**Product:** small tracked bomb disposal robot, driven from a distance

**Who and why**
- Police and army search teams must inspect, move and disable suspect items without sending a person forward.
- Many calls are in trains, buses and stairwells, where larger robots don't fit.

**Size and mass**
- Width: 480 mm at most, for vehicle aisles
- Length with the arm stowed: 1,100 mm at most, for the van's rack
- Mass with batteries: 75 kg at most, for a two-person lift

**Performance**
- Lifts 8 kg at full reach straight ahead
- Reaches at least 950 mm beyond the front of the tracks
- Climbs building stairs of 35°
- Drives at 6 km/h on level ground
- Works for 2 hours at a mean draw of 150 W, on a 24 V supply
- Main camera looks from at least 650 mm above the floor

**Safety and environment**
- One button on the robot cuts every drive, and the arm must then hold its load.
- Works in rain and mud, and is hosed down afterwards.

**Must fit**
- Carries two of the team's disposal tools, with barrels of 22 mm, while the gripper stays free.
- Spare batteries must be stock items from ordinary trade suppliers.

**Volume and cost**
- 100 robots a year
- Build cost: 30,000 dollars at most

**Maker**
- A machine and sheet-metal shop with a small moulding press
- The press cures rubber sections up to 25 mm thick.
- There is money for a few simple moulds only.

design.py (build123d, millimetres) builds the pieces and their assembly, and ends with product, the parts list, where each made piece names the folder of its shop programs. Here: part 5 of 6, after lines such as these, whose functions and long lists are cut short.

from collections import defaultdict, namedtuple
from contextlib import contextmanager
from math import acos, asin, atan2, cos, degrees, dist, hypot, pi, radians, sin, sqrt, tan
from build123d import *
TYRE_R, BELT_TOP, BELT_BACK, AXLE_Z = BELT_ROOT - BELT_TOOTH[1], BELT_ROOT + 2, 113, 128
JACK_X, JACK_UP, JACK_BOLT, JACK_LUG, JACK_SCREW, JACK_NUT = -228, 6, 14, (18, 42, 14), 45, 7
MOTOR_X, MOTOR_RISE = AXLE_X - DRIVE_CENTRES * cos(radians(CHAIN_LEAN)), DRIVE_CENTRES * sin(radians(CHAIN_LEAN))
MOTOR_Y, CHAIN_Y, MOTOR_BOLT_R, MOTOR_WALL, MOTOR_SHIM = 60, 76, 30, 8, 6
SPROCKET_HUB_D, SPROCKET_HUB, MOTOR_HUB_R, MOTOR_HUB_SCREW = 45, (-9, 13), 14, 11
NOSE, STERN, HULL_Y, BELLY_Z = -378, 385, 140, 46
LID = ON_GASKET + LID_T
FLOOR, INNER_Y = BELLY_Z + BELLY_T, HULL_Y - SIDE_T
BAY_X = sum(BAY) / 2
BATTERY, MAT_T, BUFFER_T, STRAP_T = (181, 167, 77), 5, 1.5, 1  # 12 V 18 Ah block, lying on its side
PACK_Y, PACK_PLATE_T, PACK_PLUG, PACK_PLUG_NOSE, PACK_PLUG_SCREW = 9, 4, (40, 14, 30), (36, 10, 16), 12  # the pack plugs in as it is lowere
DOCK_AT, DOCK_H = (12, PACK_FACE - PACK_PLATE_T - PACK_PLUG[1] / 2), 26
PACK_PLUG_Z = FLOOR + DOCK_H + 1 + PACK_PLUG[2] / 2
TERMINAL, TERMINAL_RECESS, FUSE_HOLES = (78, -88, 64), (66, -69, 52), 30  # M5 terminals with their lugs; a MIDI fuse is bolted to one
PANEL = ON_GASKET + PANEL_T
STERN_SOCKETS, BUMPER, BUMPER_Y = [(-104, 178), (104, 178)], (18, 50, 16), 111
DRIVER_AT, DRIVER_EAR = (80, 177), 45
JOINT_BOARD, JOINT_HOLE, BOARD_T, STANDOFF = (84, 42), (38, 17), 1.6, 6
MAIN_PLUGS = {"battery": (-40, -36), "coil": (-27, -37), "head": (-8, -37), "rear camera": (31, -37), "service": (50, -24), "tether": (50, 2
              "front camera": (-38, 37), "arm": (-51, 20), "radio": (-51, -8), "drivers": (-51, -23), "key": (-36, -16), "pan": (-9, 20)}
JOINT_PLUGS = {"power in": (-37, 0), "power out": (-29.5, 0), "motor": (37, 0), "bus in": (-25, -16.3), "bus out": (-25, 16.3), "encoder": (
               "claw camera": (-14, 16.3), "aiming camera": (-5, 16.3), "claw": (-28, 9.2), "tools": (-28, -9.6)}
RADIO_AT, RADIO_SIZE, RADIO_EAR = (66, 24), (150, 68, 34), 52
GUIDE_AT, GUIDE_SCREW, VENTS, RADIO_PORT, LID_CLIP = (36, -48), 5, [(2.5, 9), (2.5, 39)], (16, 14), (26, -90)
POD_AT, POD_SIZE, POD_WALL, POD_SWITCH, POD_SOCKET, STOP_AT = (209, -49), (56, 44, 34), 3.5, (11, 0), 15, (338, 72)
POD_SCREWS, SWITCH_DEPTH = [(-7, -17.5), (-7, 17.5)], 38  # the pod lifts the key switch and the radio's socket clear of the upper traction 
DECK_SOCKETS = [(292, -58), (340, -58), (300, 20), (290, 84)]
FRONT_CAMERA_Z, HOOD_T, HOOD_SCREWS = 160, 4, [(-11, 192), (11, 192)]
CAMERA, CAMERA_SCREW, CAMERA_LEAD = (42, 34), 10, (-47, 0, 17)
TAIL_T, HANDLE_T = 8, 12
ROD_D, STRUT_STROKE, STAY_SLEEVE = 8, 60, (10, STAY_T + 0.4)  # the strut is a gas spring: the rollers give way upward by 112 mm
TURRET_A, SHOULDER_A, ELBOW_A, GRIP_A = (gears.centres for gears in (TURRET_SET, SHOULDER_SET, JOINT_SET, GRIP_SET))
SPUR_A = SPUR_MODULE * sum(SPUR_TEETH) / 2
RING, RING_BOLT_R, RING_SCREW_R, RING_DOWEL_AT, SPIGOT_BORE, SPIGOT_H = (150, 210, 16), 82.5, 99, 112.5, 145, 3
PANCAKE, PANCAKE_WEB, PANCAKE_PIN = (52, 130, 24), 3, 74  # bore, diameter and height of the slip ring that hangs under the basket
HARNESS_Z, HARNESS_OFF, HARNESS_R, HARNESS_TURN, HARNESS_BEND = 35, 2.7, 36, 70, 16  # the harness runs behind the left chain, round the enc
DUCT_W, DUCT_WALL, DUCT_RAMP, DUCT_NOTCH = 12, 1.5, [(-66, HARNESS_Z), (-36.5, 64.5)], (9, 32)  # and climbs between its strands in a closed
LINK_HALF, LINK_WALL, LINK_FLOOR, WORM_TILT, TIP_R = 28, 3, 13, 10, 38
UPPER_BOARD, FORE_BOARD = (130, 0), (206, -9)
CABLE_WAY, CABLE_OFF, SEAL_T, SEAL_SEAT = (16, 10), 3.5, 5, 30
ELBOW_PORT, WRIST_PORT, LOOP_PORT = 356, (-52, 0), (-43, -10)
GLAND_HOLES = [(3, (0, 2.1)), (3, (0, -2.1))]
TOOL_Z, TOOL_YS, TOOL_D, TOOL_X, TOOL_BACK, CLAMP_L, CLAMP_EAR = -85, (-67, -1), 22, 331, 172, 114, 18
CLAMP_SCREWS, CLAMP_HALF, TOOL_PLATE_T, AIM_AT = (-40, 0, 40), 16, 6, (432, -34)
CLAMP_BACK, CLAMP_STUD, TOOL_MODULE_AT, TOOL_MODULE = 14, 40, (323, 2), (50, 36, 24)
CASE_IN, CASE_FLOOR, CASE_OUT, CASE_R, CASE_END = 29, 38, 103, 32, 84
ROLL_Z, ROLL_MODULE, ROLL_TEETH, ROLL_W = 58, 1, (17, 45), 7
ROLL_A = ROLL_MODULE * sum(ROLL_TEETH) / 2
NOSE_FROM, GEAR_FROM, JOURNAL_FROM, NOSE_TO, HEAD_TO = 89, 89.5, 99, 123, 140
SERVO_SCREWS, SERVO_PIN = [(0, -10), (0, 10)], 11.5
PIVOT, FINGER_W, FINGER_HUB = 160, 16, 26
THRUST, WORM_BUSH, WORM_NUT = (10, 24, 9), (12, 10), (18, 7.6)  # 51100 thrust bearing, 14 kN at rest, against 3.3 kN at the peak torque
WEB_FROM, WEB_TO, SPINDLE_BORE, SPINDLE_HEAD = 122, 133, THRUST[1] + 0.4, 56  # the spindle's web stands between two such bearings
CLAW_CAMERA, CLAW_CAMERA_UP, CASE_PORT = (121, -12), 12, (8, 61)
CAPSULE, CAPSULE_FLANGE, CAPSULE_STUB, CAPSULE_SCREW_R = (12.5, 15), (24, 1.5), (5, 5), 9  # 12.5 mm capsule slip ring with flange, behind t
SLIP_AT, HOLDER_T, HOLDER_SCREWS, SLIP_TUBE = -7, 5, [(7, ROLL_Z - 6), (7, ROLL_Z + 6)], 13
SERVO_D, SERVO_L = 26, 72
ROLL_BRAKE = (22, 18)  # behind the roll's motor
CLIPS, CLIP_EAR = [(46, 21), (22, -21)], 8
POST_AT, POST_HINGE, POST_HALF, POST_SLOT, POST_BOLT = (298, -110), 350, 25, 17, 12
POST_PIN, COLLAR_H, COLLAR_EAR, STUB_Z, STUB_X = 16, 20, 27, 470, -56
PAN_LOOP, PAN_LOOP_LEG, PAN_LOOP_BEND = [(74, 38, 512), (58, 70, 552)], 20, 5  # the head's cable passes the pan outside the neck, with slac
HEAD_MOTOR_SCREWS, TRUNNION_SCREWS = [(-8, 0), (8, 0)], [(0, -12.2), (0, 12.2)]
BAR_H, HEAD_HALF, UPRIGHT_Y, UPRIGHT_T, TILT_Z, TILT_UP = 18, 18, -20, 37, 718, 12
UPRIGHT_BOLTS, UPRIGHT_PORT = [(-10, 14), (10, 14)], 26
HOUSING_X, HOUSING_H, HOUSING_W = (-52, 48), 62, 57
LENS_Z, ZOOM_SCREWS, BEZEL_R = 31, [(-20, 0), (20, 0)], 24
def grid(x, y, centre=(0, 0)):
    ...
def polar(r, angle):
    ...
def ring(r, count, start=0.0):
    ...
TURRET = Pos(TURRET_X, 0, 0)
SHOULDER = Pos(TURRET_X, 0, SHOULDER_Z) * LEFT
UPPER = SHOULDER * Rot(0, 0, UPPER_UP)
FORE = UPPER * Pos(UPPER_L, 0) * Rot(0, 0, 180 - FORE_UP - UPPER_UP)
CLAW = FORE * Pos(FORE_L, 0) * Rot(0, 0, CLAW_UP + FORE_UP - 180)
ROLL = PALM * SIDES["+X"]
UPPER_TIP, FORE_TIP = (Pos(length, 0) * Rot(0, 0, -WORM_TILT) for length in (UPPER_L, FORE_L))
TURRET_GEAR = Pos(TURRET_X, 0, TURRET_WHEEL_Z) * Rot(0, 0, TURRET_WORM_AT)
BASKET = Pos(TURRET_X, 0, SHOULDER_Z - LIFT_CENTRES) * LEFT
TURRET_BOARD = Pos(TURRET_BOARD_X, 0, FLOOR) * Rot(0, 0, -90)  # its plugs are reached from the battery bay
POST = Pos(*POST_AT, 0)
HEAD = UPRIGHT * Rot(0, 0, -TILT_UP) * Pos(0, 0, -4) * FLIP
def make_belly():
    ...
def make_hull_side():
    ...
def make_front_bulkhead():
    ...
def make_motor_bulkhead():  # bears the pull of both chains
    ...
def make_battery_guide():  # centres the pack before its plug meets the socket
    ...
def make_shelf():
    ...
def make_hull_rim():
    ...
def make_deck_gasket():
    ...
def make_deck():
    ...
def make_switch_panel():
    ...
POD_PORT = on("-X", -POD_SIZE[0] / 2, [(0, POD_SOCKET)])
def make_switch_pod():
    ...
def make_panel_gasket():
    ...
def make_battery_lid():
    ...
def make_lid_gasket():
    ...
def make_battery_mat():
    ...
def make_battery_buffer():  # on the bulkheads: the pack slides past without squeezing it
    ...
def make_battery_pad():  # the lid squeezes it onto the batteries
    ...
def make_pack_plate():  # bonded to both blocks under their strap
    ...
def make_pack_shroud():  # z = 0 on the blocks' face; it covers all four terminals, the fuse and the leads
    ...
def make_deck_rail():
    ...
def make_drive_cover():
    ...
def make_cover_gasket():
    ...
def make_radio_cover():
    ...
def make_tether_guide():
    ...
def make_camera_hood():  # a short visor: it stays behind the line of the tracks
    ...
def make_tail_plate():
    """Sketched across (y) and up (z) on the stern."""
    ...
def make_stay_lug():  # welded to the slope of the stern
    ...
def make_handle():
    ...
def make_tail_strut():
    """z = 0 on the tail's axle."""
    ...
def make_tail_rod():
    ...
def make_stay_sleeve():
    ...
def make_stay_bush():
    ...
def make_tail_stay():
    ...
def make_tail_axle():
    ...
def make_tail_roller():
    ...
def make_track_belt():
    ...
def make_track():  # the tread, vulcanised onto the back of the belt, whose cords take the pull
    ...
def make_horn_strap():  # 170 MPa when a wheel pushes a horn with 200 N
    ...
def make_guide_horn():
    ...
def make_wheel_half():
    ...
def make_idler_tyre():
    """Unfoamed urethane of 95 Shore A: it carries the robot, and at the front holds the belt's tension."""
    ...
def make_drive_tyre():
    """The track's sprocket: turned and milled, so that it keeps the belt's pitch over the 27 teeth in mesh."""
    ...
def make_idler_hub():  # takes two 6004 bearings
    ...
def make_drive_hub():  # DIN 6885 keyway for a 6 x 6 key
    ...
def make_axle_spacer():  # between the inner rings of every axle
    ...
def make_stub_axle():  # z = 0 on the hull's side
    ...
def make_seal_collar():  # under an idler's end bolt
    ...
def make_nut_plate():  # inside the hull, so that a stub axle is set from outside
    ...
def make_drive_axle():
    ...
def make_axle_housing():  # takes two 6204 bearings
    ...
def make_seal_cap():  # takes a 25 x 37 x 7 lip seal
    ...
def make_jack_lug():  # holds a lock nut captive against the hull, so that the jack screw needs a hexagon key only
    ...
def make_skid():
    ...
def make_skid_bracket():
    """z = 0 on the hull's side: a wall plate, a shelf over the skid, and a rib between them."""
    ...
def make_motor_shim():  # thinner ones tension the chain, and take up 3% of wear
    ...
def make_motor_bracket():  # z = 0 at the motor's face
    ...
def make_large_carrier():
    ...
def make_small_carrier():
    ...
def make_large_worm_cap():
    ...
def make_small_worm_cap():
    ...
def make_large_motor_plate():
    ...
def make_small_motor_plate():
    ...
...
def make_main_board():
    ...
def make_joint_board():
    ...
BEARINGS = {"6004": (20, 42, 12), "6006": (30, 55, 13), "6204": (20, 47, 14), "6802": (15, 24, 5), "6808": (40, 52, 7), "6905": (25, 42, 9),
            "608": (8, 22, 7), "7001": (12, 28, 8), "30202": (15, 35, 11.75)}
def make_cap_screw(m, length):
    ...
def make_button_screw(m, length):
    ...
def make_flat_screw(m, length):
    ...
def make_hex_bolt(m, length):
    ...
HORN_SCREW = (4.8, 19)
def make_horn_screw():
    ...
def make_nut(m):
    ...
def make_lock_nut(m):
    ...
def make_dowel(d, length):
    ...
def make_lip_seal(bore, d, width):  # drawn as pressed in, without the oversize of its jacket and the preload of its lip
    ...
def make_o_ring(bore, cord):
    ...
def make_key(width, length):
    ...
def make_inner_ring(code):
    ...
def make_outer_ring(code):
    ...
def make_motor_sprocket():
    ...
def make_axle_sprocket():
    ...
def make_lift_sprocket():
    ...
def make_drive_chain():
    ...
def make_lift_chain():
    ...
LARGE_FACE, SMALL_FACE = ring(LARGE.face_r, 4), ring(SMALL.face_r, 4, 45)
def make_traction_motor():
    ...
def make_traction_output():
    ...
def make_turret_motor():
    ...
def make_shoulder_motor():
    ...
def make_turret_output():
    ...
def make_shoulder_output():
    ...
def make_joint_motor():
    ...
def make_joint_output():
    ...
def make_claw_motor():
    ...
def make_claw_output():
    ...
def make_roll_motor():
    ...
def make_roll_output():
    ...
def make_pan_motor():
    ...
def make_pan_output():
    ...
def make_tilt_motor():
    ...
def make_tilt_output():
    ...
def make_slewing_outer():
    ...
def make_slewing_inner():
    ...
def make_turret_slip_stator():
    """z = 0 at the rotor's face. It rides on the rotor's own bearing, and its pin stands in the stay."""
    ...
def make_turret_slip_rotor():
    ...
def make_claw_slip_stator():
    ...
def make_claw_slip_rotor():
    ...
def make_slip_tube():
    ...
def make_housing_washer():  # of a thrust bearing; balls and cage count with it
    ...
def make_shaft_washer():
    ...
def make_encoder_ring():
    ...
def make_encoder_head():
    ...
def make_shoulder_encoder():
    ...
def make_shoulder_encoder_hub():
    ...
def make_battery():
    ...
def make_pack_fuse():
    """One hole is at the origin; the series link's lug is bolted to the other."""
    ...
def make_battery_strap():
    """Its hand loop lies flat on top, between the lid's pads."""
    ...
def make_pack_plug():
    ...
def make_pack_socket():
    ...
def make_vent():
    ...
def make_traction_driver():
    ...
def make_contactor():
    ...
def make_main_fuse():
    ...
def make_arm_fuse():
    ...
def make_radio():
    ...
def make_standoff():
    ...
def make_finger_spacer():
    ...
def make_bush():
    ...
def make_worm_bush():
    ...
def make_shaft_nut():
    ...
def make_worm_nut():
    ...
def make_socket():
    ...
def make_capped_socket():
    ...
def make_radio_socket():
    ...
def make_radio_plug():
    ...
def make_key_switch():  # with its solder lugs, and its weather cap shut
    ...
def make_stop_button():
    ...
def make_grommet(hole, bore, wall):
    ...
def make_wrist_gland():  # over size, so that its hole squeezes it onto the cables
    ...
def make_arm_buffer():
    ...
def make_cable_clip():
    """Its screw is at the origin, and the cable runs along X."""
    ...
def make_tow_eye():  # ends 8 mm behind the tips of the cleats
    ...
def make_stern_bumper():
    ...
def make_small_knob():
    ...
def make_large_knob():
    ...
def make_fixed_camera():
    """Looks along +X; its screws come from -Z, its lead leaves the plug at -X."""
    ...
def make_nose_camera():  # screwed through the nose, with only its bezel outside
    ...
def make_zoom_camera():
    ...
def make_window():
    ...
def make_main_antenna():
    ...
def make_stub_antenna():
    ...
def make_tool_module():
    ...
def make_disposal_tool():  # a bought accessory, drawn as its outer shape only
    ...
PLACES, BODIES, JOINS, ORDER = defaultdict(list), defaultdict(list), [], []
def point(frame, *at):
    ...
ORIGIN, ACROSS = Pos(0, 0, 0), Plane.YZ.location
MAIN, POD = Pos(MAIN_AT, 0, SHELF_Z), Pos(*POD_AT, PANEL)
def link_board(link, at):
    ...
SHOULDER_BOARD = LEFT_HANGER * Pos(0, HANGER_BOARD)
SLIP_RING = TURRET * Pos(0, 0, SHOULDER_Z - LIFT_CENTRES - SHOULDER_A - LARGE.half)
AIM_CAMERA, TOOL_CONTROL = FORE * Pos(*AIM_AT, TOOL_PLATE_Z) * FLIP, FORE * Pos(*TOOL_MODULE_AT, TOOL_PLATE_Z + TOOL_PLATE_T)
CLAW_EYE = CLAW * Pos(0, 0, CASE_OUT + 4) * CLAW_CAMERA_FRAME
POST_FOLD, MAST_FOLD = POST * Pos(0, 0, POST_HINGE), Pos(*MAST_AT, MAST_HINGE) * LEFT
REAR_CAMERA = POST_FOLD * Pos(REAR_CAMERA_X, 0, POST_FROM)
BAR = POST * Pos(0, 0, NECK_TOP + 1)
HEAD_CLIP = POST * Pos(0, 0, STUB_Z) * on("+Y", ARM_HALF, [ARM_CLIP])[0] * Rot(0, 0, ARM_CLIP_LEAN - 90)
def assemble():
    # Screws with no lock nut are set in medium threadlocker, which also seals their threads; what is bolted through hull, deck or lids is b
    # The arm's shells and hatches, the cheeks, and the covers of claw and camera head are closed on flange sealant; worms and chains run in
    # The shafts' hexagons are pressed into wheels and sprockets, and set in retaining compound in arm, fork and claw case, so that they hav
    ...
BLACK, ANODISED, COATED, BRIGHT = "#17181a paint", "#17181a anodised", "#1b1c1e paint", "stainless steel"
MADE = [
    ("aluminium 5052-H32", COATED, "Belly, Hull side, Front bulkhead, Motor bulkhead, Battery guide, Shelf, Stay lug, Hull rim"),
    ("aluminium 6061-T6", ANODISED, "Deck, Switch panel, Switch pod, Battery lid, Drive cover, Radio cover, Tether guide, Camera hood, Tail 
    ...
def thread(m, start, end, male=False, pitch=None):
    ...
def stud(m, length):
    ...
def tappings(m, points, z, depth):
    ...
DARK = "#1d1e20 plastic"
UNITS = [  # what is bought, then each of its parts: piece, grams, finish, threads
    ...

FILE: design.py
    ("DC motor 24 V 50 W with 42 mm planetary head 21:1, cross pin and multi-turn absolute encoder", ("Turret motor", 580, BLACK, tappings(4, LARGE_FACE, 0, 8.8)), ("Turret output", 20, "steel")),
    ("DC motor 24 V 150 W with 42 mm planetary head 53:1, cross pin and spring brake", ("Shoulder motor", 980, BLACK, tappings(4, LARGE_FACE, 0, 8.8)), ("Shoulder output", 20, "steel")),
    ("DC motor 24 V 90 W with 32 mm planetary head 103:1, cross pin and spring brake", ("Joint motor", 500, BLACK, tappings(3, SMALL_FACE, 0, 6.6)), ("Joint output", 13, "steel")),
    ("planetary servo gearmotor 26 mm, 24 V 20 W, 236:1, with cross pin, encoder and RS-485 driver", ("Claw motor", 180, BLACK, tappings(3, SERVO_SCREWS, 0, 6.6)), ("Claw output", 5, "steel")),
    ("planetary servo gearmotor 26 mm, 24 V 20 W, 236:1, with cross pin, spring brake, encoder and RS-485 driver", ("Roll motor", 220, BLACK, tappings(3, SERVO_SCREWS, 0, 6.6)), ("Roll output", 5, "steel")),

    ("servo gearmotor 22 mm, 24 V 6 W, 690:1, with cross pin, slip clutch, position sensor and RS-485 driver", ("Pan motor", 115, BLACK, tappings(2, HEAD_MOTOR_SCREWS, 0, 4.4)), ("Pan output", 5, "steel")),
    ("worm servo gearmotor 24 V 5 W, with cross pin, slip clutch, position sensor and RS-485 driver", ("Tilt motor", 90, BLACK, tappings(2, HEAD_MOTOR_SCREWS, 0, 4.4)), ("Tilt output", 5, "steel")),
    ("crossed-roller slewing bearing 150 x 210 x 16, aluminium rings with steel wire races", ("Slewing outer", 480, "aluminium", tappings(5, ring(RING_SCREW_R, 8), RING[2], RING[2])), ("Slewing inner", 450, "aluminium")),
    ("pancake slip ring 130 x 24 on its own bearing, 2 x 25 A and 6 x 2 A, with flying leads", ("Turret slip stator", 260, DARK), ("Turret slip rotor", 200, DARK)),
    ("capsule slip ring 12.5 mm with 24 mm flange, 6 x 2 A", ("Claw slip stator", 6, DARK), ("Claw slip rotor", 1, DARK)),
    ("silicone tube 4.6 x 7, 13 long", ("Slip tube", 0.3, "#dedbd2 plastic")),
    ("thrust ball bearing 51100, 10 x 24 x 9", ("Housing washer", 12, "steel"), ("Shaft washer", 7, "steel")),
    ("absolute magnetic ring encoder 49 x 34, 5 V", ("Encoder head", 4, "#1c6b3a plastic"), ("Encoder ring", 9, "steel")),
    ("hollow-shaft absolute encoder 56 x 25, 5 V", ("Shoulder encoder", 30, DARK), ("Shoulder encoder hub", 10, "steel")),
    ("sprocket 06B, 13 teeth, bore 14 with keyway and set screw thread", ("Motor sprocket", 90, "steel", [thread(4, (MOTOR_HUB_R, 0, MOTOR_HUB_SCREW), (9.3, 0, MOTOR_HUB_SCREW))])),
    ("sprocket 06B, 19 teeth, hub 45, bore 20 with keyway", ("Axle sprocket", 255, "steel")),
    ("hardened sprocket 428, 13 teeth, hexagon bore 22", ("Lift sprocket", 120, "steel")),
    ("roller chain 06B, 34 links", ("Drive chain", 132, "blackened steel")),
    ("heavy roller chain 428H, 34 links, 23 kN, prestretched and matched in pairs", ("Lift chain", 340, "blackened steel")),
    ("matched worm gear set 40:1, module 2.5, centres 63, low backlash: hardened and ground worm, throated CuAl10Fe5Ni5 wheel", ("Shoulder worm", 270, "steel"), ("Shoulder wheel", 860, "phosphor bronze")),
    ("matched worm gear set 25:1, module 2.5, centres 42.5, low backlash: hardened and ground worm, throated CuAl10Fe5Ni5 wheel", ("Small worm", 115, "steel"), ("Joint wheel", 350, "phosphor bronze")),
    ("matched worm gear set 100:1, module 2, centres 112: hardened and ground worm, throated CuAl10Fe5Ni5 ring", ("Large worm", 220, "steel"), ("Turret wheel", 700, "phosphor bronze")),
    ("matched worm gear set 23:1, module 1.5, centres 25: hardened and ground worm, two throated CuAl10Fe5Ni5 wheels",
     ("Grip worm", 70, "steel", [thread(THRUST[0], (0, 0, JOURNAL_FROM + 0.5), (0, 0, WEB_FROM - THRUST[2] + 1), True, 0.75)]), ("Finger wheel", 90, "phosphor bronze")),
    ("endless rubber timing belt 720H with aramid cords, cut 70 wide, edges notched", ("Track belt", 520, "black rubber")),
    ("flange-head tapping screw DIN 968 4.8 x 19, stainless", ("Horn screw", 3.5, BRIGHT, [thread(HORN_SCREW[0], (0, 0, 0), (0, 0, -HORN_SCREW[1]), True, -1.6)])),
    ("socket head screw M6 x 45, threaded to the head, stainless", ("Jack screw", 11, BRIGHT, stud(6, JACK_SCREW))),
    ("stainless gas spring 150 N, stroke 60, with eye and M8 rod", ("Tail strut", 85, BRIGHT), ("Tail rod", 45, BRIGHT, [thread(ROD_D, (0, 0, -6), (0, 0, 15.5), True)])),
    ("sealed lead-acid battery 12 V 18 Ah", ("Battery", 5500, "#3a3d40 plastic", [thread(5, (x, *TERMINAL[1:]), (x, TERMINAL[1] + 14, TERMINAL[2])) for x, _ in grid(TERMINAL[0], 0)])),
    ("MIDI fuse 80 A 58 V, with bolt and nut for one cable lug", ("Pack fuse", 9, "#dedbd2 plastic")),
    ("webbing strap 25 x 1 with hook-and-loop closure and sewn hand loop", ("Battery strap", 28, DARK)),
    ("blind-mate battery plug, 2 poles, 75 A", ("Pack plug", 35, DARK, [thread(3, (x, PACK_PLUG[1] / 2, 0), (x, PACK_PLUG[1] / 2 - 9, 0)) for x, _ in grid(PACK_PLUG_SCREW, 0)])),
    ("blind-mate battery socket with floating contacts, 2 poles, 75 A", ("Pack socket", 45, DARK)),
    ("membrane vent M12 x 1", ("Vent", 3, DARK, stud(12, 6))),
    ("brushless motor driver 24 V, 30 A, 70 A peak, with brake output and RS-485", ("Traction driver", 180, "aluminium")),
    ("contactor 100 A, coil 24 V", ("Contactor", 120, DARK)),
    ("two-way fuse holder with 70 A MIDI fuse and 10 A blade fuse", ("Main fuse", 45, DARK)),
    ("fuse holder with 20 A blade fuse", ("Arm fuse", 35, DARK)),
    ("sealed video and data radio 12 V 8 W, 2.4 GHz and 900 MHz", ("Radio", 160, "aluminium")),
    ("hexagon standoff M3 x 6, male and female", ("Standoff", 1, "brass", stud(3, 4) + tappings(3, [(0, 0)], STANDOFF, 5.2))),
    ("round standoff M4 x 16, tapped through", ("Finger spacer", 5, BRIGHT, tappings(4, [(0, 0)], FINGER_W, FINGER_W))),
    ("sealed keyed panel connector M16, 8 poles, with its plug", ("Socket", 30, DARK, stud(16, 8))),
    ("sealed keyed panel connector M16 with cap", ("Capped socket", 28, BRIGHT, stud(16, 8))),
    ("sealed keyed panel socket M16, 8 poles", ("Radio socket", 12, DARK, [thread(16, (0, 0, 0), (0, 0, -8), True), thread(16, (0, 0, 3), (0, 0, 9), True)])),
    ("sealed keyed cable plug M16, 8 poles", ("Radio plug", 22, DARK, tappings(16, [(0, 0)], 9, 5.5))),
    ("sealed key switch 22 mm, 38 deep, 24 V 5 A", ("Key switch", 55, "#2f5f94 plastic", stud(22, 10))),
    ("sealed latching emergency stop button 22 mm, 24 V 5 A", ("Stop button", 45, "#8e1a16 plastic", stud(22, 10))),
    ("ring bolt M8 with eye 28 x 16, stainless", ("Tow eye", 28, BRIGHT, stud(8, 13))),
    ("rubber D buffer 18 x 16 x 50", ("Stern bumper", 15, "black rubber")),
    ("stainless spacer 6.2 x 10 x 6.4", ("Stay sleeve", 2.5, BRIGHT)),
    ("slit polymer clip bearing 20 x 22 with two flanges, for 6 mm plate", ("Stay bush", 0.8, DARK)),
    ("rubber buffer 16 x 6", ("Arm buffer", 1.5, "black rubber")),
    ("slit rubber sealing grommet for a 12 mm hole and two 3 mm cables", ("Wrist gland", 1, "black rubber")),
    ("nylon P clip for a 5 mm cable", ("Cable clip", 0.5, DARK)),
    ("star knob 34 with stud M6 x 22", ("Small knob", 16, DARK, stud(6, 22))),
    ("star knob 40 with stud M8 x 60", ("Large knob", 42, DARK, stud(8, 60))),
    ("sealed colour camera with LED ring, 12 V 2 W", ("Fixed camera", 80, BLACK, tappings(4, grid(CAMERA_SCREW, 0), 0, -8))),
    ("sealed bulkhead colour camera M22 with LED ring, 12 V 2 W", ("Nose camera", 30, BLACK, stud(22, 8))),
    ("zoom block camera 10 x, 12 V 4 W", ("Zoom camera", 150, DARK, tappings(3, ZOOM_SCREWS, HOUSING_W, 7))),
    ("glass window 38 x 3", ("Window", 8, "clear")),
    ("antenna 2.4 GHz with spring foot, M8 stud", ("Main antenna", 120, DARK, stud(8, 9))),
    ("stub antenna 900 MHz, M16 bulkhead mount", ("Stub antenna", 70, DARK, stud(16, 12))),
    ("recoilless disposal tool, 22 mm clamp diameter", ("Disposal tool", 600, BRIGHT)),
    ("sealed two-channel firing module for disposal tools, 24 V 0.5 A, RS-485, with safety key and isolated outputs that are shunted until armed", ("Tool module", 70, BLACK)),
    ("slotted lock nut KM4, M20 x 1", ("Shaft nut", 20, "steel", [thread(20, (0, 0, 0), (0, 0, 6), pitch=1)])),
    ("self-locking slotted nut M10 x 0.75", ("Worm nut", 8, "steel", [thread(THRUST[0], (0, 0, 0), (0, 0, WORM_NUT[1]), pitch=0.75)])),
    ("wrapped plain bush 8 x 10 x 5", ("Bush", 1, "phosphor bronze")),
    ("wrapped plain bush 10 x 12 x 10, PTFE lined", ("Worm bush", 2.5, "phosphor bronze")),
]
UNIT_MATERIALS = {"Window": "glass", "Battery strap": "fabric", "Track belt": "rubber CR", "Stern bumper": "rubber EPDM", "Arm buffer": "rubber EPDM", "Wrist gland": "rubber NBR", "Cable clip": "PA6", "Stay bush": "PA6",
                  "Slip tube": "silicone", "Housing washer": "bearing steel 100Cr6", "Shaft washer": "bearing steel 100Cr6"}
NORMS = {"Cap screw": "ISO4762", "Button screw": "ISO7380", "Flat screw": "ISO10642", "Hex bolt": "ISO4017", "Set screw": "ISO4026", "Tapping screw": "TAPPING", "Nut": "ISO4032",
         "Lock nut": "ISO7040", "Dowel": "hardened dowel pin ISO 8734", "O ring": "ORING", "Washer": "stainless washer", "Lip seal": "NBR rubber lip seal", "Key": "parallel key DIN 6885",
         "Grommet": "NBR rubber grommet, hole x bore x wall", "Shim": "shim washer DIN 988", "Sealing washer": "stainless washer with bonded lip"}
NORM_MATERIALS = {"O ring": "rubber NBR", "Lip seal": "rubber NBR", "Grommet": "rubber NBR", "Dowel": "stainless steel 420", "Key": "steel C45", "Shim": "spring steel"}
BEARING_KINDS = {"6006": "sealed ball bearing", "6808": "sealed ball bearing", "6905": "sealed ball bearing", "7001": "angular ball bearing",
                 "30202": "tapered roller bearing"}


def list_of_pieces():
    pieces = {name: {"folder": name.lower().replace(" ", "_"), "material": material, "finish": finish} for material, finish, names in MADE for name in names.split(", ")}
    for bought, *parts in UNITS:
        for name, grams, finish, *threads in parts:
            pieces[name] = {"bought": bought, "grams": grams, "finish": finish, **({"threads": threads[0]} if threads else {})}
    for name, material in UNIT_MATERIALS.items():
        pieces[name]["material"] = material
    for name in PLACES:
        kind, _, size = name.rpartition(" ")
        if kind in NORMS and size[-1].isdigit():
            material = NORM_MATERIALS.get(kind, "stainless steel 304")
            pieces[name] = {"bought": f"{NORMS[kind]} {size}", "finish": "black rubber" if "rubber" in material else BRIGHT, "material": material}
        elif size in BEARINGS:
            pieces[name] = {"bought": f"{BEARING_KINDS.get(size, 'BEARING')} {size}", "finish": "steel", "material": "bearing steel 100Cr6"}
    return pieces


# ======================================================================== cables
RED, GREY, PLUG_H = "#a32018 plastic", "#5c6168 plastic", 5


def cable(d, *legs, finish="black rubber", bend=3):
    """legs: (body, frame, corner, corner, ...). Each corner is rounded to a radius of bend x d, as far as there is room."""
    corners = [(body, Vector(point(frame, *at))) for body, frame, *ats in legs for at in ats]
    runs = [b - a for (_, a), (_, b) in zip(corners, corners[1:])]
    backs = [0, *[bend * d * tan(radians(a.get_angle(b)) / 2) for a, b in zip(runs, runs[1:])], 0]
    room = [run.length / max(a + b, run.length) for run, a, b in zip(runs, backs, backs[1:])]
    through = [(*corners[0], runs[0])]
    for k, (body, at) in enumerate(corners[1:-1]):
        back = backs[k + 1] * min(room[k:k + 2])
        through += [(body, at + run.normalized() * s * back, run) for s, run in ((-1, runs[k]), (1, runs[k + 1]))]
    through.append((*corners[-1], runs[-1]))
    kept = [a for a, b in zip(through, through[1:]) if (a[1] - b[1]).length > 1] + through[-1:]
    return {"d": d, "finish": finish, "through": [[body, [round(v, 1) for v in at], [round(v, 3) for v in run.normalized()]] for body, at, run in kept]}


def in_hull(d, *corners, **more):
    return cable(d, ("hull", ORIGIN, *corners), **more)


def plug(label, *heights):
    """A joint board's plug, and points straight above it."""
    return [(*JOINT_PLUGS[label], BOARD_T + z) for z in (PLUG_H, *heights)]


def from_main(d, label, height, *corners, pin=0, **more):
    x, y, z = point(MAIN * Pos(pin, 0), *MAIN_PLUGS[label], STANDOFF + BOARD_T + PLUG_H)
    return in_hull(d, (x, y, z), (x, y, height), *corners, **more)


def power_cables():
    (plus, minus), lug = (BAY_X + s * TERMINAL[0] for s in (-1, 1)), PACK_Y + TERMINAL[1]
    low, high = (FLOOR + MAT_T + TERMINAL[2] + k * BATTERY[2] for k in (0, 1))
    (x, y), top, dock = DOCK_AT, PACK_PLUG_Z + PACK_PLUG[2] / 2, FLOOR + DOCK_H
    wall, edge, tail = INNER_Y - 10, DRIVER_AT[1] - 24, 168 - MOTOR_Y
    leads = list(enumerate((5, 5, 5, 4)))  # three phases, and one cable for brake and encoder
    upper, lower = ([AXLE_Z + s * (MOTOR_RISE - 5.5 + 5.5 * k) for k, _ in leads] for s in (1, -1))
    return [
        in_hull(6, (plus + 5, lug, low + 3), (plus + 25, lug, low + 15), (plus + 45, lug - 4.5, low + 27), (minus - FUSE_HOLES - 4, lug - 4.5, high - 2)),
        in_hull(6, (plus, lug, high - 6), (x - 8, y - 1, 155), (x - 8, y - 1, top), finish=RED),
        in_hull(6, (minus - 6, lug, low), (minus - 36, y, low + 2), (x + 10, y, top + 21), (x + 10, y, top)),
        in_hull(6, (x - 18, y - 11.5, dock), (x - 18, y - 11.5, 98), (37, -114, 98), (37, -114, 72), finish=RED),
        in_hull(6, (7, -114, 72), (7, -114, 108), (94, -110, 108), (94, -110, 86), finish=RED),
        in_hull(6, (116, -110, 86), (116, -110, 98), (98, -wall, 135), (98, -wall, edge), finish=RED),
        in_hull(6, (x + 18, y - 11.5, dock), (x + 18, y - 11.5, 128), (113, -100, 128), (113, -wall, 142), (113, -wall, edge)),
        *[in_hull(5, (at, -wall, edge), (at, -wall, z), (-50, -wall, z), (-50, wall, z), (at, wall, z), (at, wall, edge), finish=finish) for at, z, finish in ((48, 92, RED), (57, 84, "black rubber"))],
        in_hull(4, (68, wall, edge), (68, 112, 108), (37, 110, 108), (37, 110, 72), finish=RED),
        cable(4, ("hull", ORIGIN, (3, 110, 69), (-14, 121, 68), (-72, 121, 68), (-72, 80, 92)), ("hull", TURRET_BOARD * Pos(0, -2.5, STANDOFF), *plug("power in", 34)[::-1]), finish=RED),
        cable(4, ("hull", ORIGIN, (80, wall, edge), (80, wall, 76), (-64, wall, 76), (-66, 80, 92)), ("hull", TURRET_BOARD * Pos(0, 2.5, STANDOFF), *plug("power in", 34)[::-1])),
        *[in_hull(d, (119, -wall, upper[k]), (MOTOR_X, -wall, upper[k]), (MOTOR_X, -tail, upper[k])) for k, d in leads],
        *[in_hull(d, (116 - 6 * k, wall, edge), (116 - 6 * k, 122, lower[k]), (MOTOR_X, wall, lower[k]), (MOTOR_X, tail, lower[k])) for k, d in leads],
    ]


def hull_cables():
    under = lambda k: [(*DECK_SOCKETS[k], PANEL - z) for z in (30, 14)]
    board, stator = TURRET_BOARD * Pos(0, 0, STANDOFF), lambda angle: [(*polar(r, angle), -18) for r in (95, PANCAKE[1] / 2)]
    pod = lambda *corners: [point(POD, *at) for at in corners]
    return [
        from_main(2.5, "battery", 172, (249, -100, 172), (249, -112, 105), (178, -121, 94), (92, -116, 92), (68, -119, 62), (45, -119, 62), pin=-2, finish=RED),
        from_main(2.5, "battery", 178, (253, -104, 178), (253, -116, 100), (178, -123, 88), (135, -123, 88), (135, -123, 160), (119, -123, 160), pin=2),
        from_main(3, "coil", 184, (252, -110, 184), (250, -118, 80), (178, -122, 70), (145, -122, 70), (125, -110, 70)),
        from_main(3, "drivers", 192, (240, -118, 192), (175, -122, 190), (119, -124, 190)),
        in_hull(3, (41, -124, 190), (-44, -122, 190), (-44, 122, 190), (41, 124, 190)),
        from_main(4, "arm", 192, (244, 120, 184), (148, 122, 182), (134, 102, 182), (10, 102, 182), (-20, 121, 178), (-60, 121, 176),
                  *[point(board, *at) for at in plug("bus in", 50)[::-1]]),
        from_main(3, "front camera", 185, (246, 118, 169), (148, 122, 166), (134, 102, 166), (10, 102, 166), (-16, 124, 166), (-60, 127, 160), (NOSE + 13, 126, FRONT_CAMERA_Z),
                  (NOSE + 13, 9.5, FRONT_CAMERA_Z)),
        from_main(3, "key", 207, *pod((*POD_SWITCH, -14), (*POD_SWITCH, POD_SIZE[2] - SWITCH_DEPTH))),
        from_main(3, "stop", 160, (*STOP_AT, 165), (*STOP_AT, PANEL - 32)),
        from_main(4, "radio", 211, *pod((-2, 0, -10), (-2, 0, POD_SOCKET), (14 - POD_SIZE[0] / 2, 0, POD_SOCKET))),
        *[from_main(4, label, 160 + 4 * k, *under(k)) for k, label in enumerate(("head", "rear camera", "pan", "accessory"))],
        *[from_main(4, label, 170, (STERN - 30, y, z), (STERN + TAIL_T - 14, y, z)) for label, (y, z) in zip(("service", "tether"), STERN_SOCKETS)],
        cable(5, ("hull", board, *plug("power out", 30), (-38, -50, 12)), ("hull", SLIP_RING, *stator(7))),
        cable(4, ("hull", board, *plug("bus out", 20)), ("hull", ORIGIN, (-84, 2, 84)), ("hull", SLIP_RING, *stator(-2))),
        *[cable(3, ("hull", board, *plug(label, 50)), ("hull", TURRET_GEAR, (x, -TURRET_A, r - 58), (x, -TURRET_A, -r))) for label, x, r in (("motor", -153, 20), ("encoder", -170, 11))],
    ]


def post_cables():
    above = lambda k, z: [(*DECK_SOCKETS[k], PANEL + 38), (*DECK_SOCKETS[k], z)]
    radio = lambda y, x, s=1: [(RADIO_AT[0] + s * 46, RADIO_AT[1] + y, LID + RADIO_PORT[1]), (x, RADIO_AT[1] + y, LID + RADIO_PORT[1])]
    return [
        in_hull(5, *[point(POD * POD_PORT[0], 0, 0, z) for z in (50, 66)], *[(x, LID_CLIP[1] + CLIP_EAR, LID + 3.5) for x in (81, 15)], (-32, -52, LID + 3.5), *radio(0, -32, -1)[::-1], finish=GREY, bend=4),
        cable(3, ("hull", ORIGIN, *radio(17.6, 215), (254, 58, 250), (262, 62, 350)), ("antenna", MAST_FOLD, (6, 34, -42), (0, 34, -22)), bend=6),
        cable(3, ("hull", ORIGIN, *radio(14.4, 172), (204, 0, 226), (250, -18, 226), (250, -74, 226), (242, -104, 230)), ("post", POST, (STUB_X, 0, 400), (STUB_X, 0, STUB_Z - 24)), bend=6),
        cable(3, ("hull", ORIGIN, *above(1, 280), (338, -68, 340)), ("post", REAR_CAMERA, (-54, 34, 15), (-56.5, 0, 17), CAMERA_LEAD)),
        cable(4, ("hull", ORIGIN, *above(2, 277), (318, -72, 273), (326, -76, 350)), ("post", POST_FOLD * Pos(0, 0, POST_FROM + POST_PORT), (4, 40, -50), (0, 32, 0), (0, 0, 0), (0, 0, 49))),
        cable(5, ("hull", ORIGIN, *above(0, 285), (POST_AT[0], -54, POST_HINGE)), ("post", POST, (14, 44, 420)), ("post", HEAD_CLIP, *[(s * PAN_LOOP_LEG, CLIP_EAR, 3.5) for s in (-1, 1)]),
              ("pan", POST, *PAN_LOOP), ("pan", BAR, (0, BAR_SOCKET, -PAN_LOOP_LEG), (0, BAR_SOCKET, 4)), bend=PAN_LOOP_BEND),
        cable(3, ("pan", BAR, (0, BAR_SOCKET, BAR_H + 38), (0, BAR_SOCKET, 74), (26, 92, 84)), ("tilt", HEAD, (*CAMERA_PORT, 102), (*CAMERA_PORT, 42), (28, 0, 42)), finish=GREY, bend=5),  # slack for 45 degrees down
        cable(2.5, ("pan", BAR, (4, 44, 4), (4, 44, -6), (20, 20, -6), (20, -20, -6), (0, UPRIGHT_Y - UPRIGHT_PORT, -7), (0, UPRIGHT_Y - UPRIGHT_PORT, 67))),
    ]


def harness(kind, s):
    """One of the two cables that go from board to board; s: the side on which it lies."""
    board, upper, fore = SHOULDER_BOARD * Pos(0, 0, STANDOFF), link_board(UPPER, UPPER_BOARD), link_board(FORE, FORE_BOARD)
    side, port, high = HARNESS_OFF * s, CABLE_OFF * s, DUCT_RAMP[1][1]
    round_encoder = [(*polar(HARNESS_R + side + 0.3, HARNESS_TURN * k / 8 + 180 - HARNESS_TURN), HARNESS_Z) for k in (7, 5, 3, 1)]
    coil = [(x, y, 2.7 * k - side) for k, (x, y) in enumerate(2 * [(80, -43), (47, -43), (47, -9), (80, -9)])][:-1]  # slack for the elbow's whole range
    return [
        cable(5, ("turret", board, *plug(f"{kind} out", 35 + 4 * s)), ("turret", BASKET, (-64 - 2 * side, -42 - side, 68), (-64 - 2 * side, -38, HARNESS_Z), (-HARNESS_R - side, -10, HARNESS_Z),
                                                             *round_encoder, (*guard_line(side)[2][:2], HARNESS_Z)),
              ("turret", SHOULDER, *[(-side, y, z) for y, z in DUCT_RAMP], (-side, 3, high), (-side, 3, 40)),
              ("shoulder", UPPER, (-4, side, 22), (-4, side, -2), (45, side, -2 - side), (70, 4 - 4 * s, -9 - 4 * s)), ("shoulder", upper, *plug(f"{kind} in", 24)[::-1])),
        cable(5, ("shoulder", upper, *plug(f"{kind} out", 25 - side)), ("shoulder", UPPER, (200, 12 - side, side - 14), (310, 16 - side, 0), (ELBOW_PORT + port, 15 - side, 0), (ELBOW_PORT + port, 42, 0)),
              ("elbow", FORE, (80, -20, -3 - side), *coil, (78, -9, 16 - side), (97, -9, -port), (143, -9, -port)), ("elbow", fore, *plug(f"{kind} in", 31)[::-1])),
    ]


def arm_cables():
    board, upper, fore = SHOULDER_BOARD * Pos(0, 0, STANDOFF), link_board(UPPER, UPPER_BOARD), link_board(FORE, FORE_BOARD)
    elbow, wrist = UPPER * UPPER_TIP, FORE * FORE_TIP
    rotor = lambda angle: [(*polar(r, angle), -4) for r in (82, PANCAKE[1] / 2 - 5)]
    motor, encoder = lambda y, z: [(x, y - ELBOW_A, z) for x in (-172, -157.5)], [(x, 0, LINK_FLOOR - 1) for x in (-60, -41)]
    round_end = [(x, y, CASE_OUT + 7.5) for x, y in [(66, 29), *[polar(30, a) for a in range(105, 256, 30)], (36, -29)]]
    gland = lambda k, *ys: [(LOOP_PORT[0] + GLAND_HOLES[k][1][0], y, LOOP_PORT[1] + GLAND_HOLES[k][1][1] - LINK_HALF) for y in ys]
    through_wrist = lambda y: [(-90, y - 13.5, -9), (-49.5, y, -8), (-49.5, y, -42.5), (0, y, -42.5), (0, y, -20)]
    (x, y), half, breech = TOOL_MODULE_AT, TOOL_MODULE[0] / 2, TOOL_X - TOOL_BACK
    return [
        cable(5, ("turret", board, *plug("power in", 34)), ("turret", SLIP_RING, *rotor(243))),
        cable(4, ("turret", board, *plug("bus in", 22)), ("turret", SLIP_RING, (-10, -84, 10), *rotor(285))),
        cable(5, ("turret", board, *plug("motor", 26)), ("turret", TURRET, (66, -50, 138), (66, SPUR_A, 138), (66, SPUR_A, 121.5))),
        cable(2.5, ("turret", board, *plug("brake", 18)), ("turret", TURRET, (88, -40, 130), (88, SPUR_A, 130), (88, SPUR_A, 118.5))),
        cable(3, ("turret", board, *plug("encoder", 36)), ("turret", BASKET, (54, -22, 72), (50, 0, 34), (28, 0, 34))),
        *harness("power", 1),
        *harness("bus", -1),
        cable(4, ("shoulder", upper, *plug("motor", 20)), ("shoulder", UPPER, (200, -10, -9)), ("shoulder", elbow, *motor(3, 0))),
        cable(2.5, ("shoulder", upper, *plug("brake", 22)), ("shoulder", UPPER, (200, -17, -10)), ("shoulder", elbow, *motor(-5, 0))),
        cable(2.5, ("shoulder", upper, *plug("encoder", 16)), ("shoulder", UPPER, (200, 8, 2), (280, 4, 12)), ("shoulder", elbow, *encoder)),
        cable(4, ("elbow", fore, *plug("motor", 22)), ("elbow", wrist, *motor(3, 0))),
        cable(2.5, ("elbow", fore, *plug("brake", 16)), ("elbow", FORE, (268, -16, 0)), ("elbow", wrist, *motor(-3, 5))),
        cable(2.5, ("elbow", fore, *plug("encoder", 16)), ("elbow", FORE, (270, -2, 4), (288, -2, 12), (368, 4, 12)), ("elbow", wrist, *encoder)),
        cable(4, ("elbow", fore, *plug("claw", 27)), ("elbow", FORE, (258, -6, -17), (286, -6, -21.5), (325, -5, -21.5)), ("elbow", wrist, *through_wrist(2.8)),
              ("wrist", CLAW, (1, -3.5, 40), (1, -9, ROLL_Z), (14, -25, ROLL_Z + ROLL_A), (16, -SERVO_D / 2, ROLL_Z + ROLL_A))),
        cable(2, ("wrist", ROLL, (-ROLL_A, 4, CASE_END - SERVO_L - ROLL_BRAKE[1]), (-ROLL_A, 0, -26.5), (0, 0, -26.5), (0, 0, SLIP_AT + CAPSULE_FLANGE[1] - CAPSULE[1]))),
        cable(2, ("claw roll", ROLL, (0, 0, SLIP_AT + CAPSULE_FLANGE[1] + CAPSULE_STUB[1]), (0, 0, SERVO_TAIL))),
        cable(5, ("elbow", fore, *plug("claw camera", 28)), ("elbow", FORE, (258, -11.5, -17), (286, -11.5, -21.5), (325, -10.5, -21.5)), ("elbow", wrist, *through_wrist(-2.4)),
              ("wrist", CLAW, (1, 3, 38), (4, 4, CASE_PORT[1]), (CASE_PORT[0], 23, CASE_PORT[1]), (CASE_PORT[0], 52, CASE_PORT[1]), (84, 50, 64), (88, 40, CASE_OUT + 9), *round_end),
              ("wrist", CLAW_EYE, (-62, 0, CAMERA_LEAD[2]), CAMERA_LEAD), finish=GREY),
        cable(3, ("elbow", fore, *plug("aiming camera", 22)), ("elbow", FORE, (262, -16.5, -14), (286, -16.5, -21.5), (345, -15, -21.5)),
              ("elbow", wrist, (-78, -9, -14), (-55, -2, -14), (-55, -2, -36), *gland(0, -16, -30)),
              ("elbow", FORE, (400, -86, -50), (398, -86, -108), (374, AIM_AT[1], -110)), ("elbow", AIM_CAMERA, (-58, 0, CAMERA_LEAD[2]), CAMERA_LEAD)),
        cable(3, ("elbow", fore, *plug("tools", 22)), ("elbow", FORE, (258, -1, -16), (286, -1, -21.5), (325, 0, -21.5)),
              ("elbow", wrist, (-89, -10.5, -16), (-55, 2, -14), (-55, 2, -40), *gland(1, -16, -40)),
              ("elbow", FORE, (374, -32, -42), (374, y, -46), (x + half, y, -46))),
        *[cable(3, ("elbow", FORE, (x - half, y - 10 + 3 * s, -50), (255, y - 10 + 3 * s, -50), (breech - 20, tool, -56), (breech - 20, tool, TOOL_Z), (breech, tool, TOOL_Z)), finish=GREY, bend=4)
          for s, tool in zip((-1, 1), TOOL_YS)],
    ]


if __name__ == "__main__":
    assemble()

    def copies(piece, shape):
        return [place * shape for place in PLACES[piece]]

    assembly = Compound(children=[
        *copies("Belly", make_belly()),  # Belly
        *copies("Hull side", make_hull_side()),  # Hull side
        *copies("Front bulkhead", make_front_bulkhead()),  # Front bulkhead
        *copies("Motor bulkhead", make_motor_bulkhead()),  # Motor bulkhead
        *copies("Battery guide", make_battery_guide()),  # Battery guide
        *copies("Shelf", make_shelf()),  # Shelf
        *copies("Stay lug", make_stay_lug()),  # Stay lug
        *copies("Hull rim", make_hull_rim()),  # Hull rim
        *copies("Deck", make_deck()),  # Deck
        *copies("Switch panel", make_switch_panel()),  # Switch panel
        *copies("Switch pod", make_switch_pod()),  # Switch pod
        *copies("Battery lid", make_battery_lid()),  # Battery lid
        *copies("Drive cover", make_drive_cover()),  # Drive cover
        *copies("Radio cover", make_radio_cover()),  # Radio cover
        *copies("Tether guide", make_tether_guide()),  # Tether guide
        *copies("Camera hood", make_camera_hood()),  # Camera hood
        *copies("Tail plate", make_tail_plate()),  # Tail plate
        *copies("Handle", make_handle()),  # Handle
        *copies("Tail stay", make_tail_stay()),  # Tail stay
        *copies("Idler hub", make_idler_hub()),  # Idler hub
        *copies("Drive hub", make_drive_hub()),  # Drive hub
        *copies("Axle housing", make_axle_housing()),  # Axle housing
        *copies("Seal cap", make_seal_cap()),  # Seal cap
        *copies("Jack lug", make_jack_lug()),  # Jack lug
        *copies("Skid bracket", make_skid_bracket()),  # Skid bracket
        *copies("Turret disc", make_turret_disc()),  # Turret disc
        *copies("Cheek", make_cheek()),  # Cheek
        *copies("Cheek cover", make_cheek_cover()),  # Cheek cover
        *copies("Upper arm left", make_upper_arm_left()),  # Upper arm left
        *copies("Upper arm right", make_upper_arm_right()),  # Upper arm right
        *copies("Forearm left", make_forearm_left()),  # Forearm left
        *copies("Forearm right", make_forearm_right()),  # Forearm right
        *copies("Board hatch", make_board_hatch()),  # Board hatch
        *copies("Wrist cap", make_wrist_cap()),  # Wrist cap
        *copies("Tool plate", make_tool_plate()),  # Tool plate
        *copies("Tool spacer", make_tool_spacer()),  # Tool spacer
        *copies("Fork cover", make_fork_cover()),  # Fork cover
        *copies("Tool clamp", make_tool_clamp()),  # Tool clamp
        *copies("Claw case", make_claw_case()),  # Claw case
        *copies("Claw cover", make_claw_cover()),  # Claw cover
        *copies("Roll plate", make_roll_plate()),  # Roll plate
        *copies("Roll housing", make_roll_housing()),  # Roll housing
        *copies("Roll retainer", make_roll_retainer()),  # Roll retainer
        *copies("Palm block", make_palm_block()),  # Palm block
        *copies("Post bracket", make_post_bracket()),  # Post bracket
        *copies("Post knuckle", make_post_knuckle()),  # Post knuckle
        *copies("Camera ledge", make_camera_ledge()),  # Camera ledge
        *copies("Post tube", make_post_tube()),  # Post tube
        *copies("Post collar", make_post_collar()),  # Post collar
        *copies("Antenna arm", make_antenna_arm()),  # Antenna arm
        *copies("Pan neck", make_pan_neck()),  # Pan neck
        *copies("Head bar", make_head_bar()),  # Head bar
        *copies("Head upright", make_head_upright()),  # Head upright

        *copies("Upright cover", make_upright_cover()),  # Upright cover
        *copies("Camera housing", make_camera_housing()),  # Camera housing
        *copies("Camera cover", make_camera_cover()),  # Camera cover
        *copies("Lens bezel", make_lens_bezel()),  # Lens bezel
        *copies("Antenna stand", make_antenna_stand()),  # Antenna stand
        *copies("Antenna knuckle", make_antenna_knuckle()),  # Antenna knuckle
        *copies("Axle spacer", make_axle_spacer()),  # Axle spacer
        *copies("Motor bracket", make_motor_bracket()),  # Motor bracket
        *copies("Motor shim", make_motor_shim()),  # Motor shim
        *copies("Large carrier", make_large_carrier()),  # Large carrier
        *copies("Small carrier", make_small_carrier()),  # Small carrier
        *copies("Turret spacer", make_turret_spacer()),  # Turret spacer
        *copies("Unit spacer", make_unit_spacer()),  # Unit spacer
        *copies("Hanger", make_hanger()),  # Hanger
        *copies("Hanger shim", make_hanger_shim()),  # Hanger shim
        *copies("Pack plate", make_pack_plate()),  # Pack plate
        *copies("Roll spacer", make_roll_spacer()),  # Roll spacer
        *copies("Pan spacer", make_pan_spacer()),  # Pan spacer
        *copies("Nut plate", make_nut_plate()),  # Nut plate
        *copies("Large worm cap", make_large_worm_cap()),  # Large worm cap
        *copies("Small worm cap", make_small_worm_cap()),  # Small worm cap
        *copies("Large motor plate", make_large_motor_plate()),  # Large motor plate
        *copies("Small motor plate", make_small_motor_plate()),  # Small motor plate
        *copies("Gear plate", make_gear_plate()),  # Gear plate
        *copies("Deck rail", make_deck_rail()),  # Deck rail
        *copies("Fork left", make_fork_left()),  # Fork left
        *copies("Fork right", make_fork_right()),  # Fork right
        *copies("Roll spindle", make_roll_spindle()),  # Roll spindle
        *copies("Palm plate", make_palm_plate()),  # Palm plate
        *copies("Finger plate", make_finger_plate()),  # Finger plate
        *copies("Tail axle", make_tail_axle()),  # Tail axle
        *copies("Horn strap", make_horn_strap()),  # Horn strap
        *copies("Fingertip", make_fingertip()),  # Fingertip
        *copies("Pan trunnion", make_pan_trunnion()),  # Pan trunnion
        *copies("Tilt trunnion", make_tilt_trunnion()),  # Tilt trunnion
        *copies("Stub axle", make_stub_axle()),  # Stub axle
        *copies("Drive axle", make_drive_axle()),  # Drive axle
        *copies("Seal collar", make_seal_collar()),  # Seal collar
        *copies("Shoulder shaft", make_shoulder_shaft()),  # Shoulder shaft
        *copies("Lift shaft", make_lift_shaft()),  # Lift shaft
        *copies("Elbow shaft", make_elbow_shaft()),  # Elbow shaft
        *copies("Wrist shaft", make_wrist_shaft()),  # Wrist shaft
        *copies("Large worm", make_large_worm()),  # Large worm
        *copies("Grip worm", make_grip_worm()),  # Grip worm
        *copies("Shoulder pinion", make_shoulder_pinion()),  # Shoulder pinion
        *copies("Shoulder gear", make_shoulder_gear()),  # Shoulder gear
        *copies("Roll gear", make_roll_gear()),  # Roll gear
        *copies("Roll pinion", make_roll_pinion()),  # Roll pinion
        *copies("Turret wheel", make_turret_wheel()),  # Turret wheel
        *copies("Finger wheel", make_finger_wheel()),  # Finger wheel
        *copies("Wheel half", make_wheel_half()),  # Wheel half
        *copies("Guide horn", make_guide_horn()),  # Guide horn
        *copies("Skid", make_skid()),  # Skid
        *copies("Tail roller", make_tail_roller()),  # Tail roller
        *copies("Track", make_track()),  # Track
        *copies("Finger pad", make_finger_pad()),  # Finger pad
        *copies("Battery mat", make_battery_mat()),  # Battery mat
        *copies("Cable seal", make_cable_seal()),  # Cable seal
        *copies("Drive tyre", make_drive_tyre()),  # Drive tyre
        *copies("Idler tyre", make_idler_tyre()),  # Idler tyre
        *copies("Deck gasket", make_deck_gasket()),  # Deck gasket
        *copies("Lid gasket", make_lid_gasket()),  # Lid gasket
        *copies("Panel gasket", make_panel_gasket()),  # Panel gasket
        *copies("Cover gasket", make_cover_gasket()),  # Cover gasket
        *copies("Battery buffer", make_battery_buffer()),  # Battery buffer
        *copies("Battery pad", make_battery_pad()),  # Battery pad
        *copies("Main board", make_main_board()),  # Main board
        *copies("Joint board", make_joint_board()),  # Joint board
        *copies("Slip stay", make_slip_stay()),  # Slip stay
        *copies("Slip holder", make_slip_holder()),  # Slip holder
        *copies("Slip driver", make_slip_driver()),  # Slip driver
        *copies("Harness guard", make_harness_guard()),  # Harness guard
        *copies("Harness duct", make_harness_duct()),  # Harness duct
        *copies("Pack shroud", make_pack_shroud()),  # Pack shroud
        *copies("Traction motor", make_traction_motor()),  # Traction motor
        *copies("Traction output", make_traction_output()),  # Traction output
        *copies("Turret motor", make_turret_motor()),  # Turret motor
        *copies("Turret output", make_turret_output()),  # Turret output
        *copies("Shoulder motor", make_shoulder_motor()),  # Shoulder motor
        *copies("Shoulder output", make_shoulder_output()),  # Shoulder output
        *copies("Joint motor", make_joint_motor()),  # Joint motor
        *copies("Joint output", make_joint_output()),  # Joint output
        *copies("Claw motor", make_claw_motor()),  # Claw motor
        *copies("Claw output", make_claw_output()),  # Claw output
        *copies("Roll motor", make_roll_motor()),  # Roll motor
        *copies("Roll output", make_roll_output()),  # Roll output
        *copies("Pan motor", make_pan_motor()),  # Pan motor
        *copies("Pan output", make_pan_output()),  # Pan output
        *copies("Tilt motor", make_tilt_motor()),  # Tilt motor
        *copies("Tilt output", make_tilt_output()),  # Tilt output
        *copies("Slewing outer", make_slewing_outer()),  # Slewing outer
        *copies("Slewing inner", make_slewing_inner()),  # Slewing inner
        *copies("Turret slip stator", make_turret_slip_stator()),  # Turret slip stator
        *copies("Turret slip rotor", make_turret_slip_rotor()),  # Turret slip rotor
        *copies("Claw slip stator", make_claw_slip_stator()),  # Claw slip stator
        *copies("Claw slip rotor", make_claw_slip_rotor()),  # Claw slip rotor
        *copies("Encoder head", make_encoder_head()),  # Encoder head
        *copies("Encoder ring", make_encoder_ring()),  # Encoder ring
        *copies("Shoulder encoder", make_shoulder_encoder()),  # Shoulder encoder
        *copies("Shoulder encoder hub", make_shoulder_encoder_hub()),  # Shoulder encoder hub
        *copies("Motor sprocket", make_motor_sprocket()),  # Motor sprocket
        *copies("Axle sprocket", make_axle_sprocket()),  # Axle sprocket
        *copies("Lift sprocket", make_lift_sprocket()),  # Lift sprocket
        *copies("Drive chain", make_drive_chain()),  # Drive chain
        *copies("Lift chain", make_lift_chain()),  # Lift chain
        *copies("Shoulder worm", make_shoulder_worm()),  # Shoulder worm
        *copies("Shoulder wheel", make_shoulder_wheel()),  # Shoulder wheel
        *copies("Small worm", make_small_worm()),  # Small worm
        *copies("Joint wheel", make_joint_wheel()),  # Joint wheel
        *copies("Track belt", make_track_belt()),  # Track belt
        *copies("Horn screw", make_horn_screw()),  # Horn screw
        *copies("Jack screw", make_cap_screw(6, JACK_SCREW)),  # Jack screw
        *copies("Tail strut", make_tail_strut()),  # Tail strut
        *copies("Tail rod", make_tail_rod()),  # Tail rod
        *copies("Battery", make_battery()),  # Battery
        *copies("Battery strap", make_battery_strap()),  # Battery strap
        *copies("Pack fuse", make_pack_fuse()),  # Pack fuse
        *copies("Pack plug", make_pack_plug()),  # Pack plug
        *copies("Pack socket", make_pack_socket()),  # Pack socket
        *copies("Vent", make_vent()),  # Vent
        *copies("Traction driver", make_traction_driver()),  # Traction driver
        *copies("Contactor", make_contactor()),  # Contactor
        *copies("Main fuse", make_main_fuse()),  # Main fuse
        *copies("Arm fuse", make_arm_fuse()),  # Arm fuse
        *copies("Radio", make_radio()),  # Radio
        *copies("Standoff", make_standoff()),  # Standoff
        *copies("Finger spacer", make_finger_spacer()),  # Finger spacer
        *copies("Socket", make_socket()),  # Socket
        *copies("Capped socket", make_capped_socket()),  # Capped socket
        *copies("Radio socket", make_radio_socket()),  # Radio socket
        *copies("Radio plug", make_radio_plug()),  # Radio plug
        *copies("Key switch", make_key_switch()),  # Key switch
        *copies("Stop button", make_stop_button()),  # Stop button
        *copies("Tow eye", make_tow_eye()),  # Tow eye
        *copies("Stern bumper", make_stern_bumper()),  # Stern bumper
        *copies("Stay sleeve", make_stay_sleeve()),  # Stay sleeve
        *copies("Stay bush", make_stay_bush()),  # Stay bush
        *copies("Arm buffer", make_arm_buffer()),  # Arm buffer
        *copies("Wrist gland", make_wrist_gland()),  # Wrist gland
        *copies("Cable clip", make_cable_clip()),  # Cable clip
        *copies("Small knob", make_small_knob()),  # Small knob
        *copies("Large knob", make_large_knob()),  # Large knob
        *copies("Fixed camera", make_fixed_camera()),  # Fixed camera
        *copies("Nose camera", make_nose_camera()),  # Nose camera
        *copies("Zoom camera", make_zoom_camera()),  # Zoom camera
        *copies("Window", make_window()),  # Window
        *copies("Main antenna", make_main_antenna()),  # Main antenna
        *copies("Stub antenna", make_stub_antenna()),  # Stub antenna
        *copies("Disposal tool", make_disposal_tool()),  # Disposal tool
        *copies("Tool module", make_tool_module()),  # Tool module
        *copies("Shaft nut", make_shaft_nut()),  # Shaft nut
        *copies("Bush", make_bush()),  # Bush
        *copies("Worm nut", make_worm_nut()),  # Worm nut
        *copies("Worm bush", make_worm_bush()),  # Worm bush
        *copies("Housing washer", make_housing_washer()),  # Housing washer
        *copies("Shaft washer", make_shaft_washer()),  # Shaft washer
        *copies("Slip tube", make_slip_tube()),  # Slip tube
        *copies("Button screw M3x10", make_button_screw(3, 10)),  # Button screw M3x10
        *copies("Button screw M3x4", make_button_screw(3, 4)),  # Button screw M3x4
        *copies("Button screw M3x5", make_button_screw(3, 5)),  # Button screw M3x5
        *copies("Button screw M3x8", make_button_screw(3, 8)),  # Button screw M3x8
        *copies("Button screw M4x10", make_button_screw(4, 10)),  # Button screw M4x10
        *copies("Button screw M4x12", make_button_screw(4, 12)),  # Button screw M4x12
        *copies("Button screw M4x8", make_button_screw(4, 8)),  # Button screw M4x8
        *copies("Button screw M5x12", make_button_screw(5, 12)),  # Button screw M5x12
        *copies("Button screw M5x16", make_button_screw(5, 16)),  # Button screw M5x16
        *copies("Button screw M5x40", make_button_screw(5, 40)),  # Button screw M5x40
        *copies("Button screw M6x12", make_button_screw(6, 12)),  # Button screw M6x12
        *copies("Button screw M6x16", make_button_screw(6, 16)),  # Button screw M6x16
        *copies("Button screw M6x35", make_button_screw(6, 35)),  # Button screw M6x35
        *copies("Cap screw M2x6", make_cap_screw(2, 6)),  # Cap screw M2x6
        *copies("Cap screw M3x16", make_cap_screw(3, 16)),  # Cap screw M3x16
        *copies("Cap screw M3x20", make_cap_screw(3, 20)),  # Cap screw M3x20
        *copies("Cap screw M3x6", make_cap_screw(3, 6)),  # Cap screw M3x6
        *copies("Cap screw M3x8", make_cap_screw(3, 8)),  # Cap screw M3x8
        *copies("Cap screw M4x10", make_cap_screw(4, 10)),  # Cap screw M4x10
        *copies("Cap screw M4x12", make_cap_screw(4, 12)),  # Cap screw M4x12
        *copies("Cap screw M4x16", make_cap_screw(4, 16)),  # Cap screw M4x16
        *copies("Cap screw M4x20", make_cap_screw(4, 20)),  # Cap screw M4x20
        *copies("Cap screw M4x25", make_cap_screw(4, 25)),  # Cap screw M4x25
        *copies("Cap screw M4x35", make_cap_screw(4, 35)),  # Cap screw M4x35
        *copies("Cap screw M4x50", make_cap_screw(4, 50)),  # Cap screw M4x50
        *copies("Cap screw M4x8", make_cap_screw(4, 8)),  # Cap screw M4x8
        *copies("Cap screw M5x12", make_cap_screw(5, 12)),  # Cap screw M5x12
        *copies("Cap screw M5x20", make_cap_screw(5, 20)),  # Cap screw M5x20
        *copies("Cap screw M5x30", make_cap_screw(5, 30)),  # Cap screw M5x30
        *copies("Cap screw M6x16", make_cap_screw(6, 16)),  # Cap screw M6x16
        *copies("Cap screw M6x25", make_cap_screw(6, 25)),  # Cap screw M6x25
        *copies("Cap screw M6x40", make_cap_screw(6, 40)),  # Cap screw M6x40
        *copies("Cap screw M6x45", make_cap_screw(6, 45)),  # Cap screw M6x45
        *copies("Dowel 3x14", make_dowel(3, 14)),  # Dowel 3x14
        *copies("Dowel 4x26", make_dowel(4, 26)),  # Dowel 4x26
        *copies("Dowel 4x36", make_dowel(4, 36)),  # Dowel 4x36
        *copies("Dowel 5x16", make_dowel(5, 16)),  # Dowel 5x16
        *copies("Dowel 6x12", make_dowel(6, 12)),  # Dowel 6x12
        *copies("Dowel 6x28", make_dowel(6, 28)),  # Dowel 6x28
        *copies("Dowel 8x36", make_dowel(8, 36)),  # Dowel 8x36
        *copies("Flat screw M2.5x8", make_flat_screw(2.5, 8)),  # Flat screw M2.5x8
        *copies("Flat screw M3x10", make_flat_screw(3, 10)),  # Flat screw M3x10
        *copies("Flat screw M3x14", make_flat_screw(3, 14)),  # Flat screw M3x14
        *copies("Flat screw M3x8", make_flat_screw(3, 8)),  # Flat screw M3x8
        *copies("Flat screw M4x10", make_flat_screw(4, 10)),  # Flat screw M4x10
        *copies("Flat screw M4x12", make_flat_screw(4, 12)),  # Flat screw M4x12
        *copies("Flat screw M4x20", make_flat_screw(4, 20)),  # Flat screw M4x20
        *copies("Flat screw M5x14", make_flat_screw(5, 14)),  # Flat screw M5x14
        *copies("Flat screw M5x16", make_flat_screw(5, 16)),  # Flat screw M5x16
        *copies("Flat screw M5x30", make_flat_screw(5, 30)),  # Flat screw M5x30
        *copies("Flat screw M5x55", make_flat_screw(5, 55)),  # Flat screw M5x55
        *copies("Flat screw M6x25", make_flat_screw(6, 25)),  # Flat screw M6x25
        *copies("Grommet 14x7x2.5", make_grommet(14, 7, 2.5)),  # Grommet 14x7x2.5
        *copies("Grommet 16x14x3", make_grommet(16, 14, 3)),  # Grommet 16x14x3
        *copies("Grommet 9x3x3", make_grommet(9, 3, 3)),  # Grommet 9x3x3
        *copies("Grommet 9x4x3", make_grommet(9, 4, 3)),  # Grommet 9x4x3
        *copies("Grommet 9x5x3", make_grommet(9, 5, 3)),  # Grommet 9x5x3
        *copies("Hex bolt M6x20", make_hex_bolt(6, 20)),  # Hex bolt M6x20
        *copies("Hex bolt M8x16", make_hex_bolt(8, 16)),  # Hex bolt M8x16
        *copies("Inner ring 30202", make_inner_ring("30202")),  # Inner ring 30202
        *copies("Inner ring 6004", make_inner_ring("6004")),  # Inner ring 6004
        *copies("Inner ring 6006", make_inner_ring("6006")),  # Inner ring 6006
        *copies("Inner ring 6204", make_inner_ring("6204")),  # Inner ring 6204
        *copies("Inner ring 6802", make_inner_ring("6802")),  # Inner ring 6802
        *copies("Inner ring 6808", make_inner_ring("6808")),  # Inner ring 6808
        *copies("Inner ring 6905", make_inner_ring("6905")),  # Inner ring 6905
        *copies("Inner ring 7001", make_inner_ring("7001")),  # Inner ring 7001
        *copies("Inner ring 608", make_inner_ring("608")),  # Inner ring 608
        *copies("Key 6x20", make_key(6, 20)),  # Key 6x20
        *copies("Key 6x32", make_key(6, 32)),  # Key 6x32
        *copies("Lip seal 25x35x4", make_lip_seal(25, 35, 4)),  # Lip seal 25x35x4
        *copies("Lip seal 25x37x7", make_lip_seal(25, 37, 7)),  # Lip seal 25x37x7
        *copies("Lip seal 26x34x4", make_lip_seal(26, 34, 4)),  # Lip seal 26x34x4
        *copies("Lock nut M5", make_lock_nut(5)),  # Lock nut M5
        *copies("Lock nut M6", make_lock_nut(6)),  # Lock nut M6
        *copies("Lock nut M8", make_lock_nut(8)),  # Lock nut M8
        *copies("Nut M8", make_nut(8)),  # Nut M8
        *copies("O ring 175x3", make_o_ring(175, 3)),  # O ring 175x3
        *copies("O ring 63x3", make_o_ring(63, 3)),  # O ring 63x3
        *copies("O ring 70x2", make_o_ring(70, 2)),  # O ring 70x2
        *copies("O ring 82x2", make_o_ring(82, 2)),  # O ring 82x2
        *copies("Outer ring 30202", make_outer_ring("30202")),  # Outer ring 30202
        *copies("Outer ring 6004", make_outer_ring("6004")),  # Outer ring 6004
        *copies("Outer ring 6006", make_outer_ring("6006")),  # Outer ring 6006
        *copies("Outer ring 6204", make_outer_ring("6204")),  # Outer ring 6204
        *copies("Outer ring 6802", make_outer_ring("6802")),  # Outer ring 6802
        *copies("Outer ring 6808", make_outer_ring("6808")),  # Outer ring 6808
        *copies("Outer ring 6905", make_outer_ring("6905")),  # Outer ring 6905
        *copies("Outer ring 7001", make_outer_ring("7001")),  # Outer ring 7001
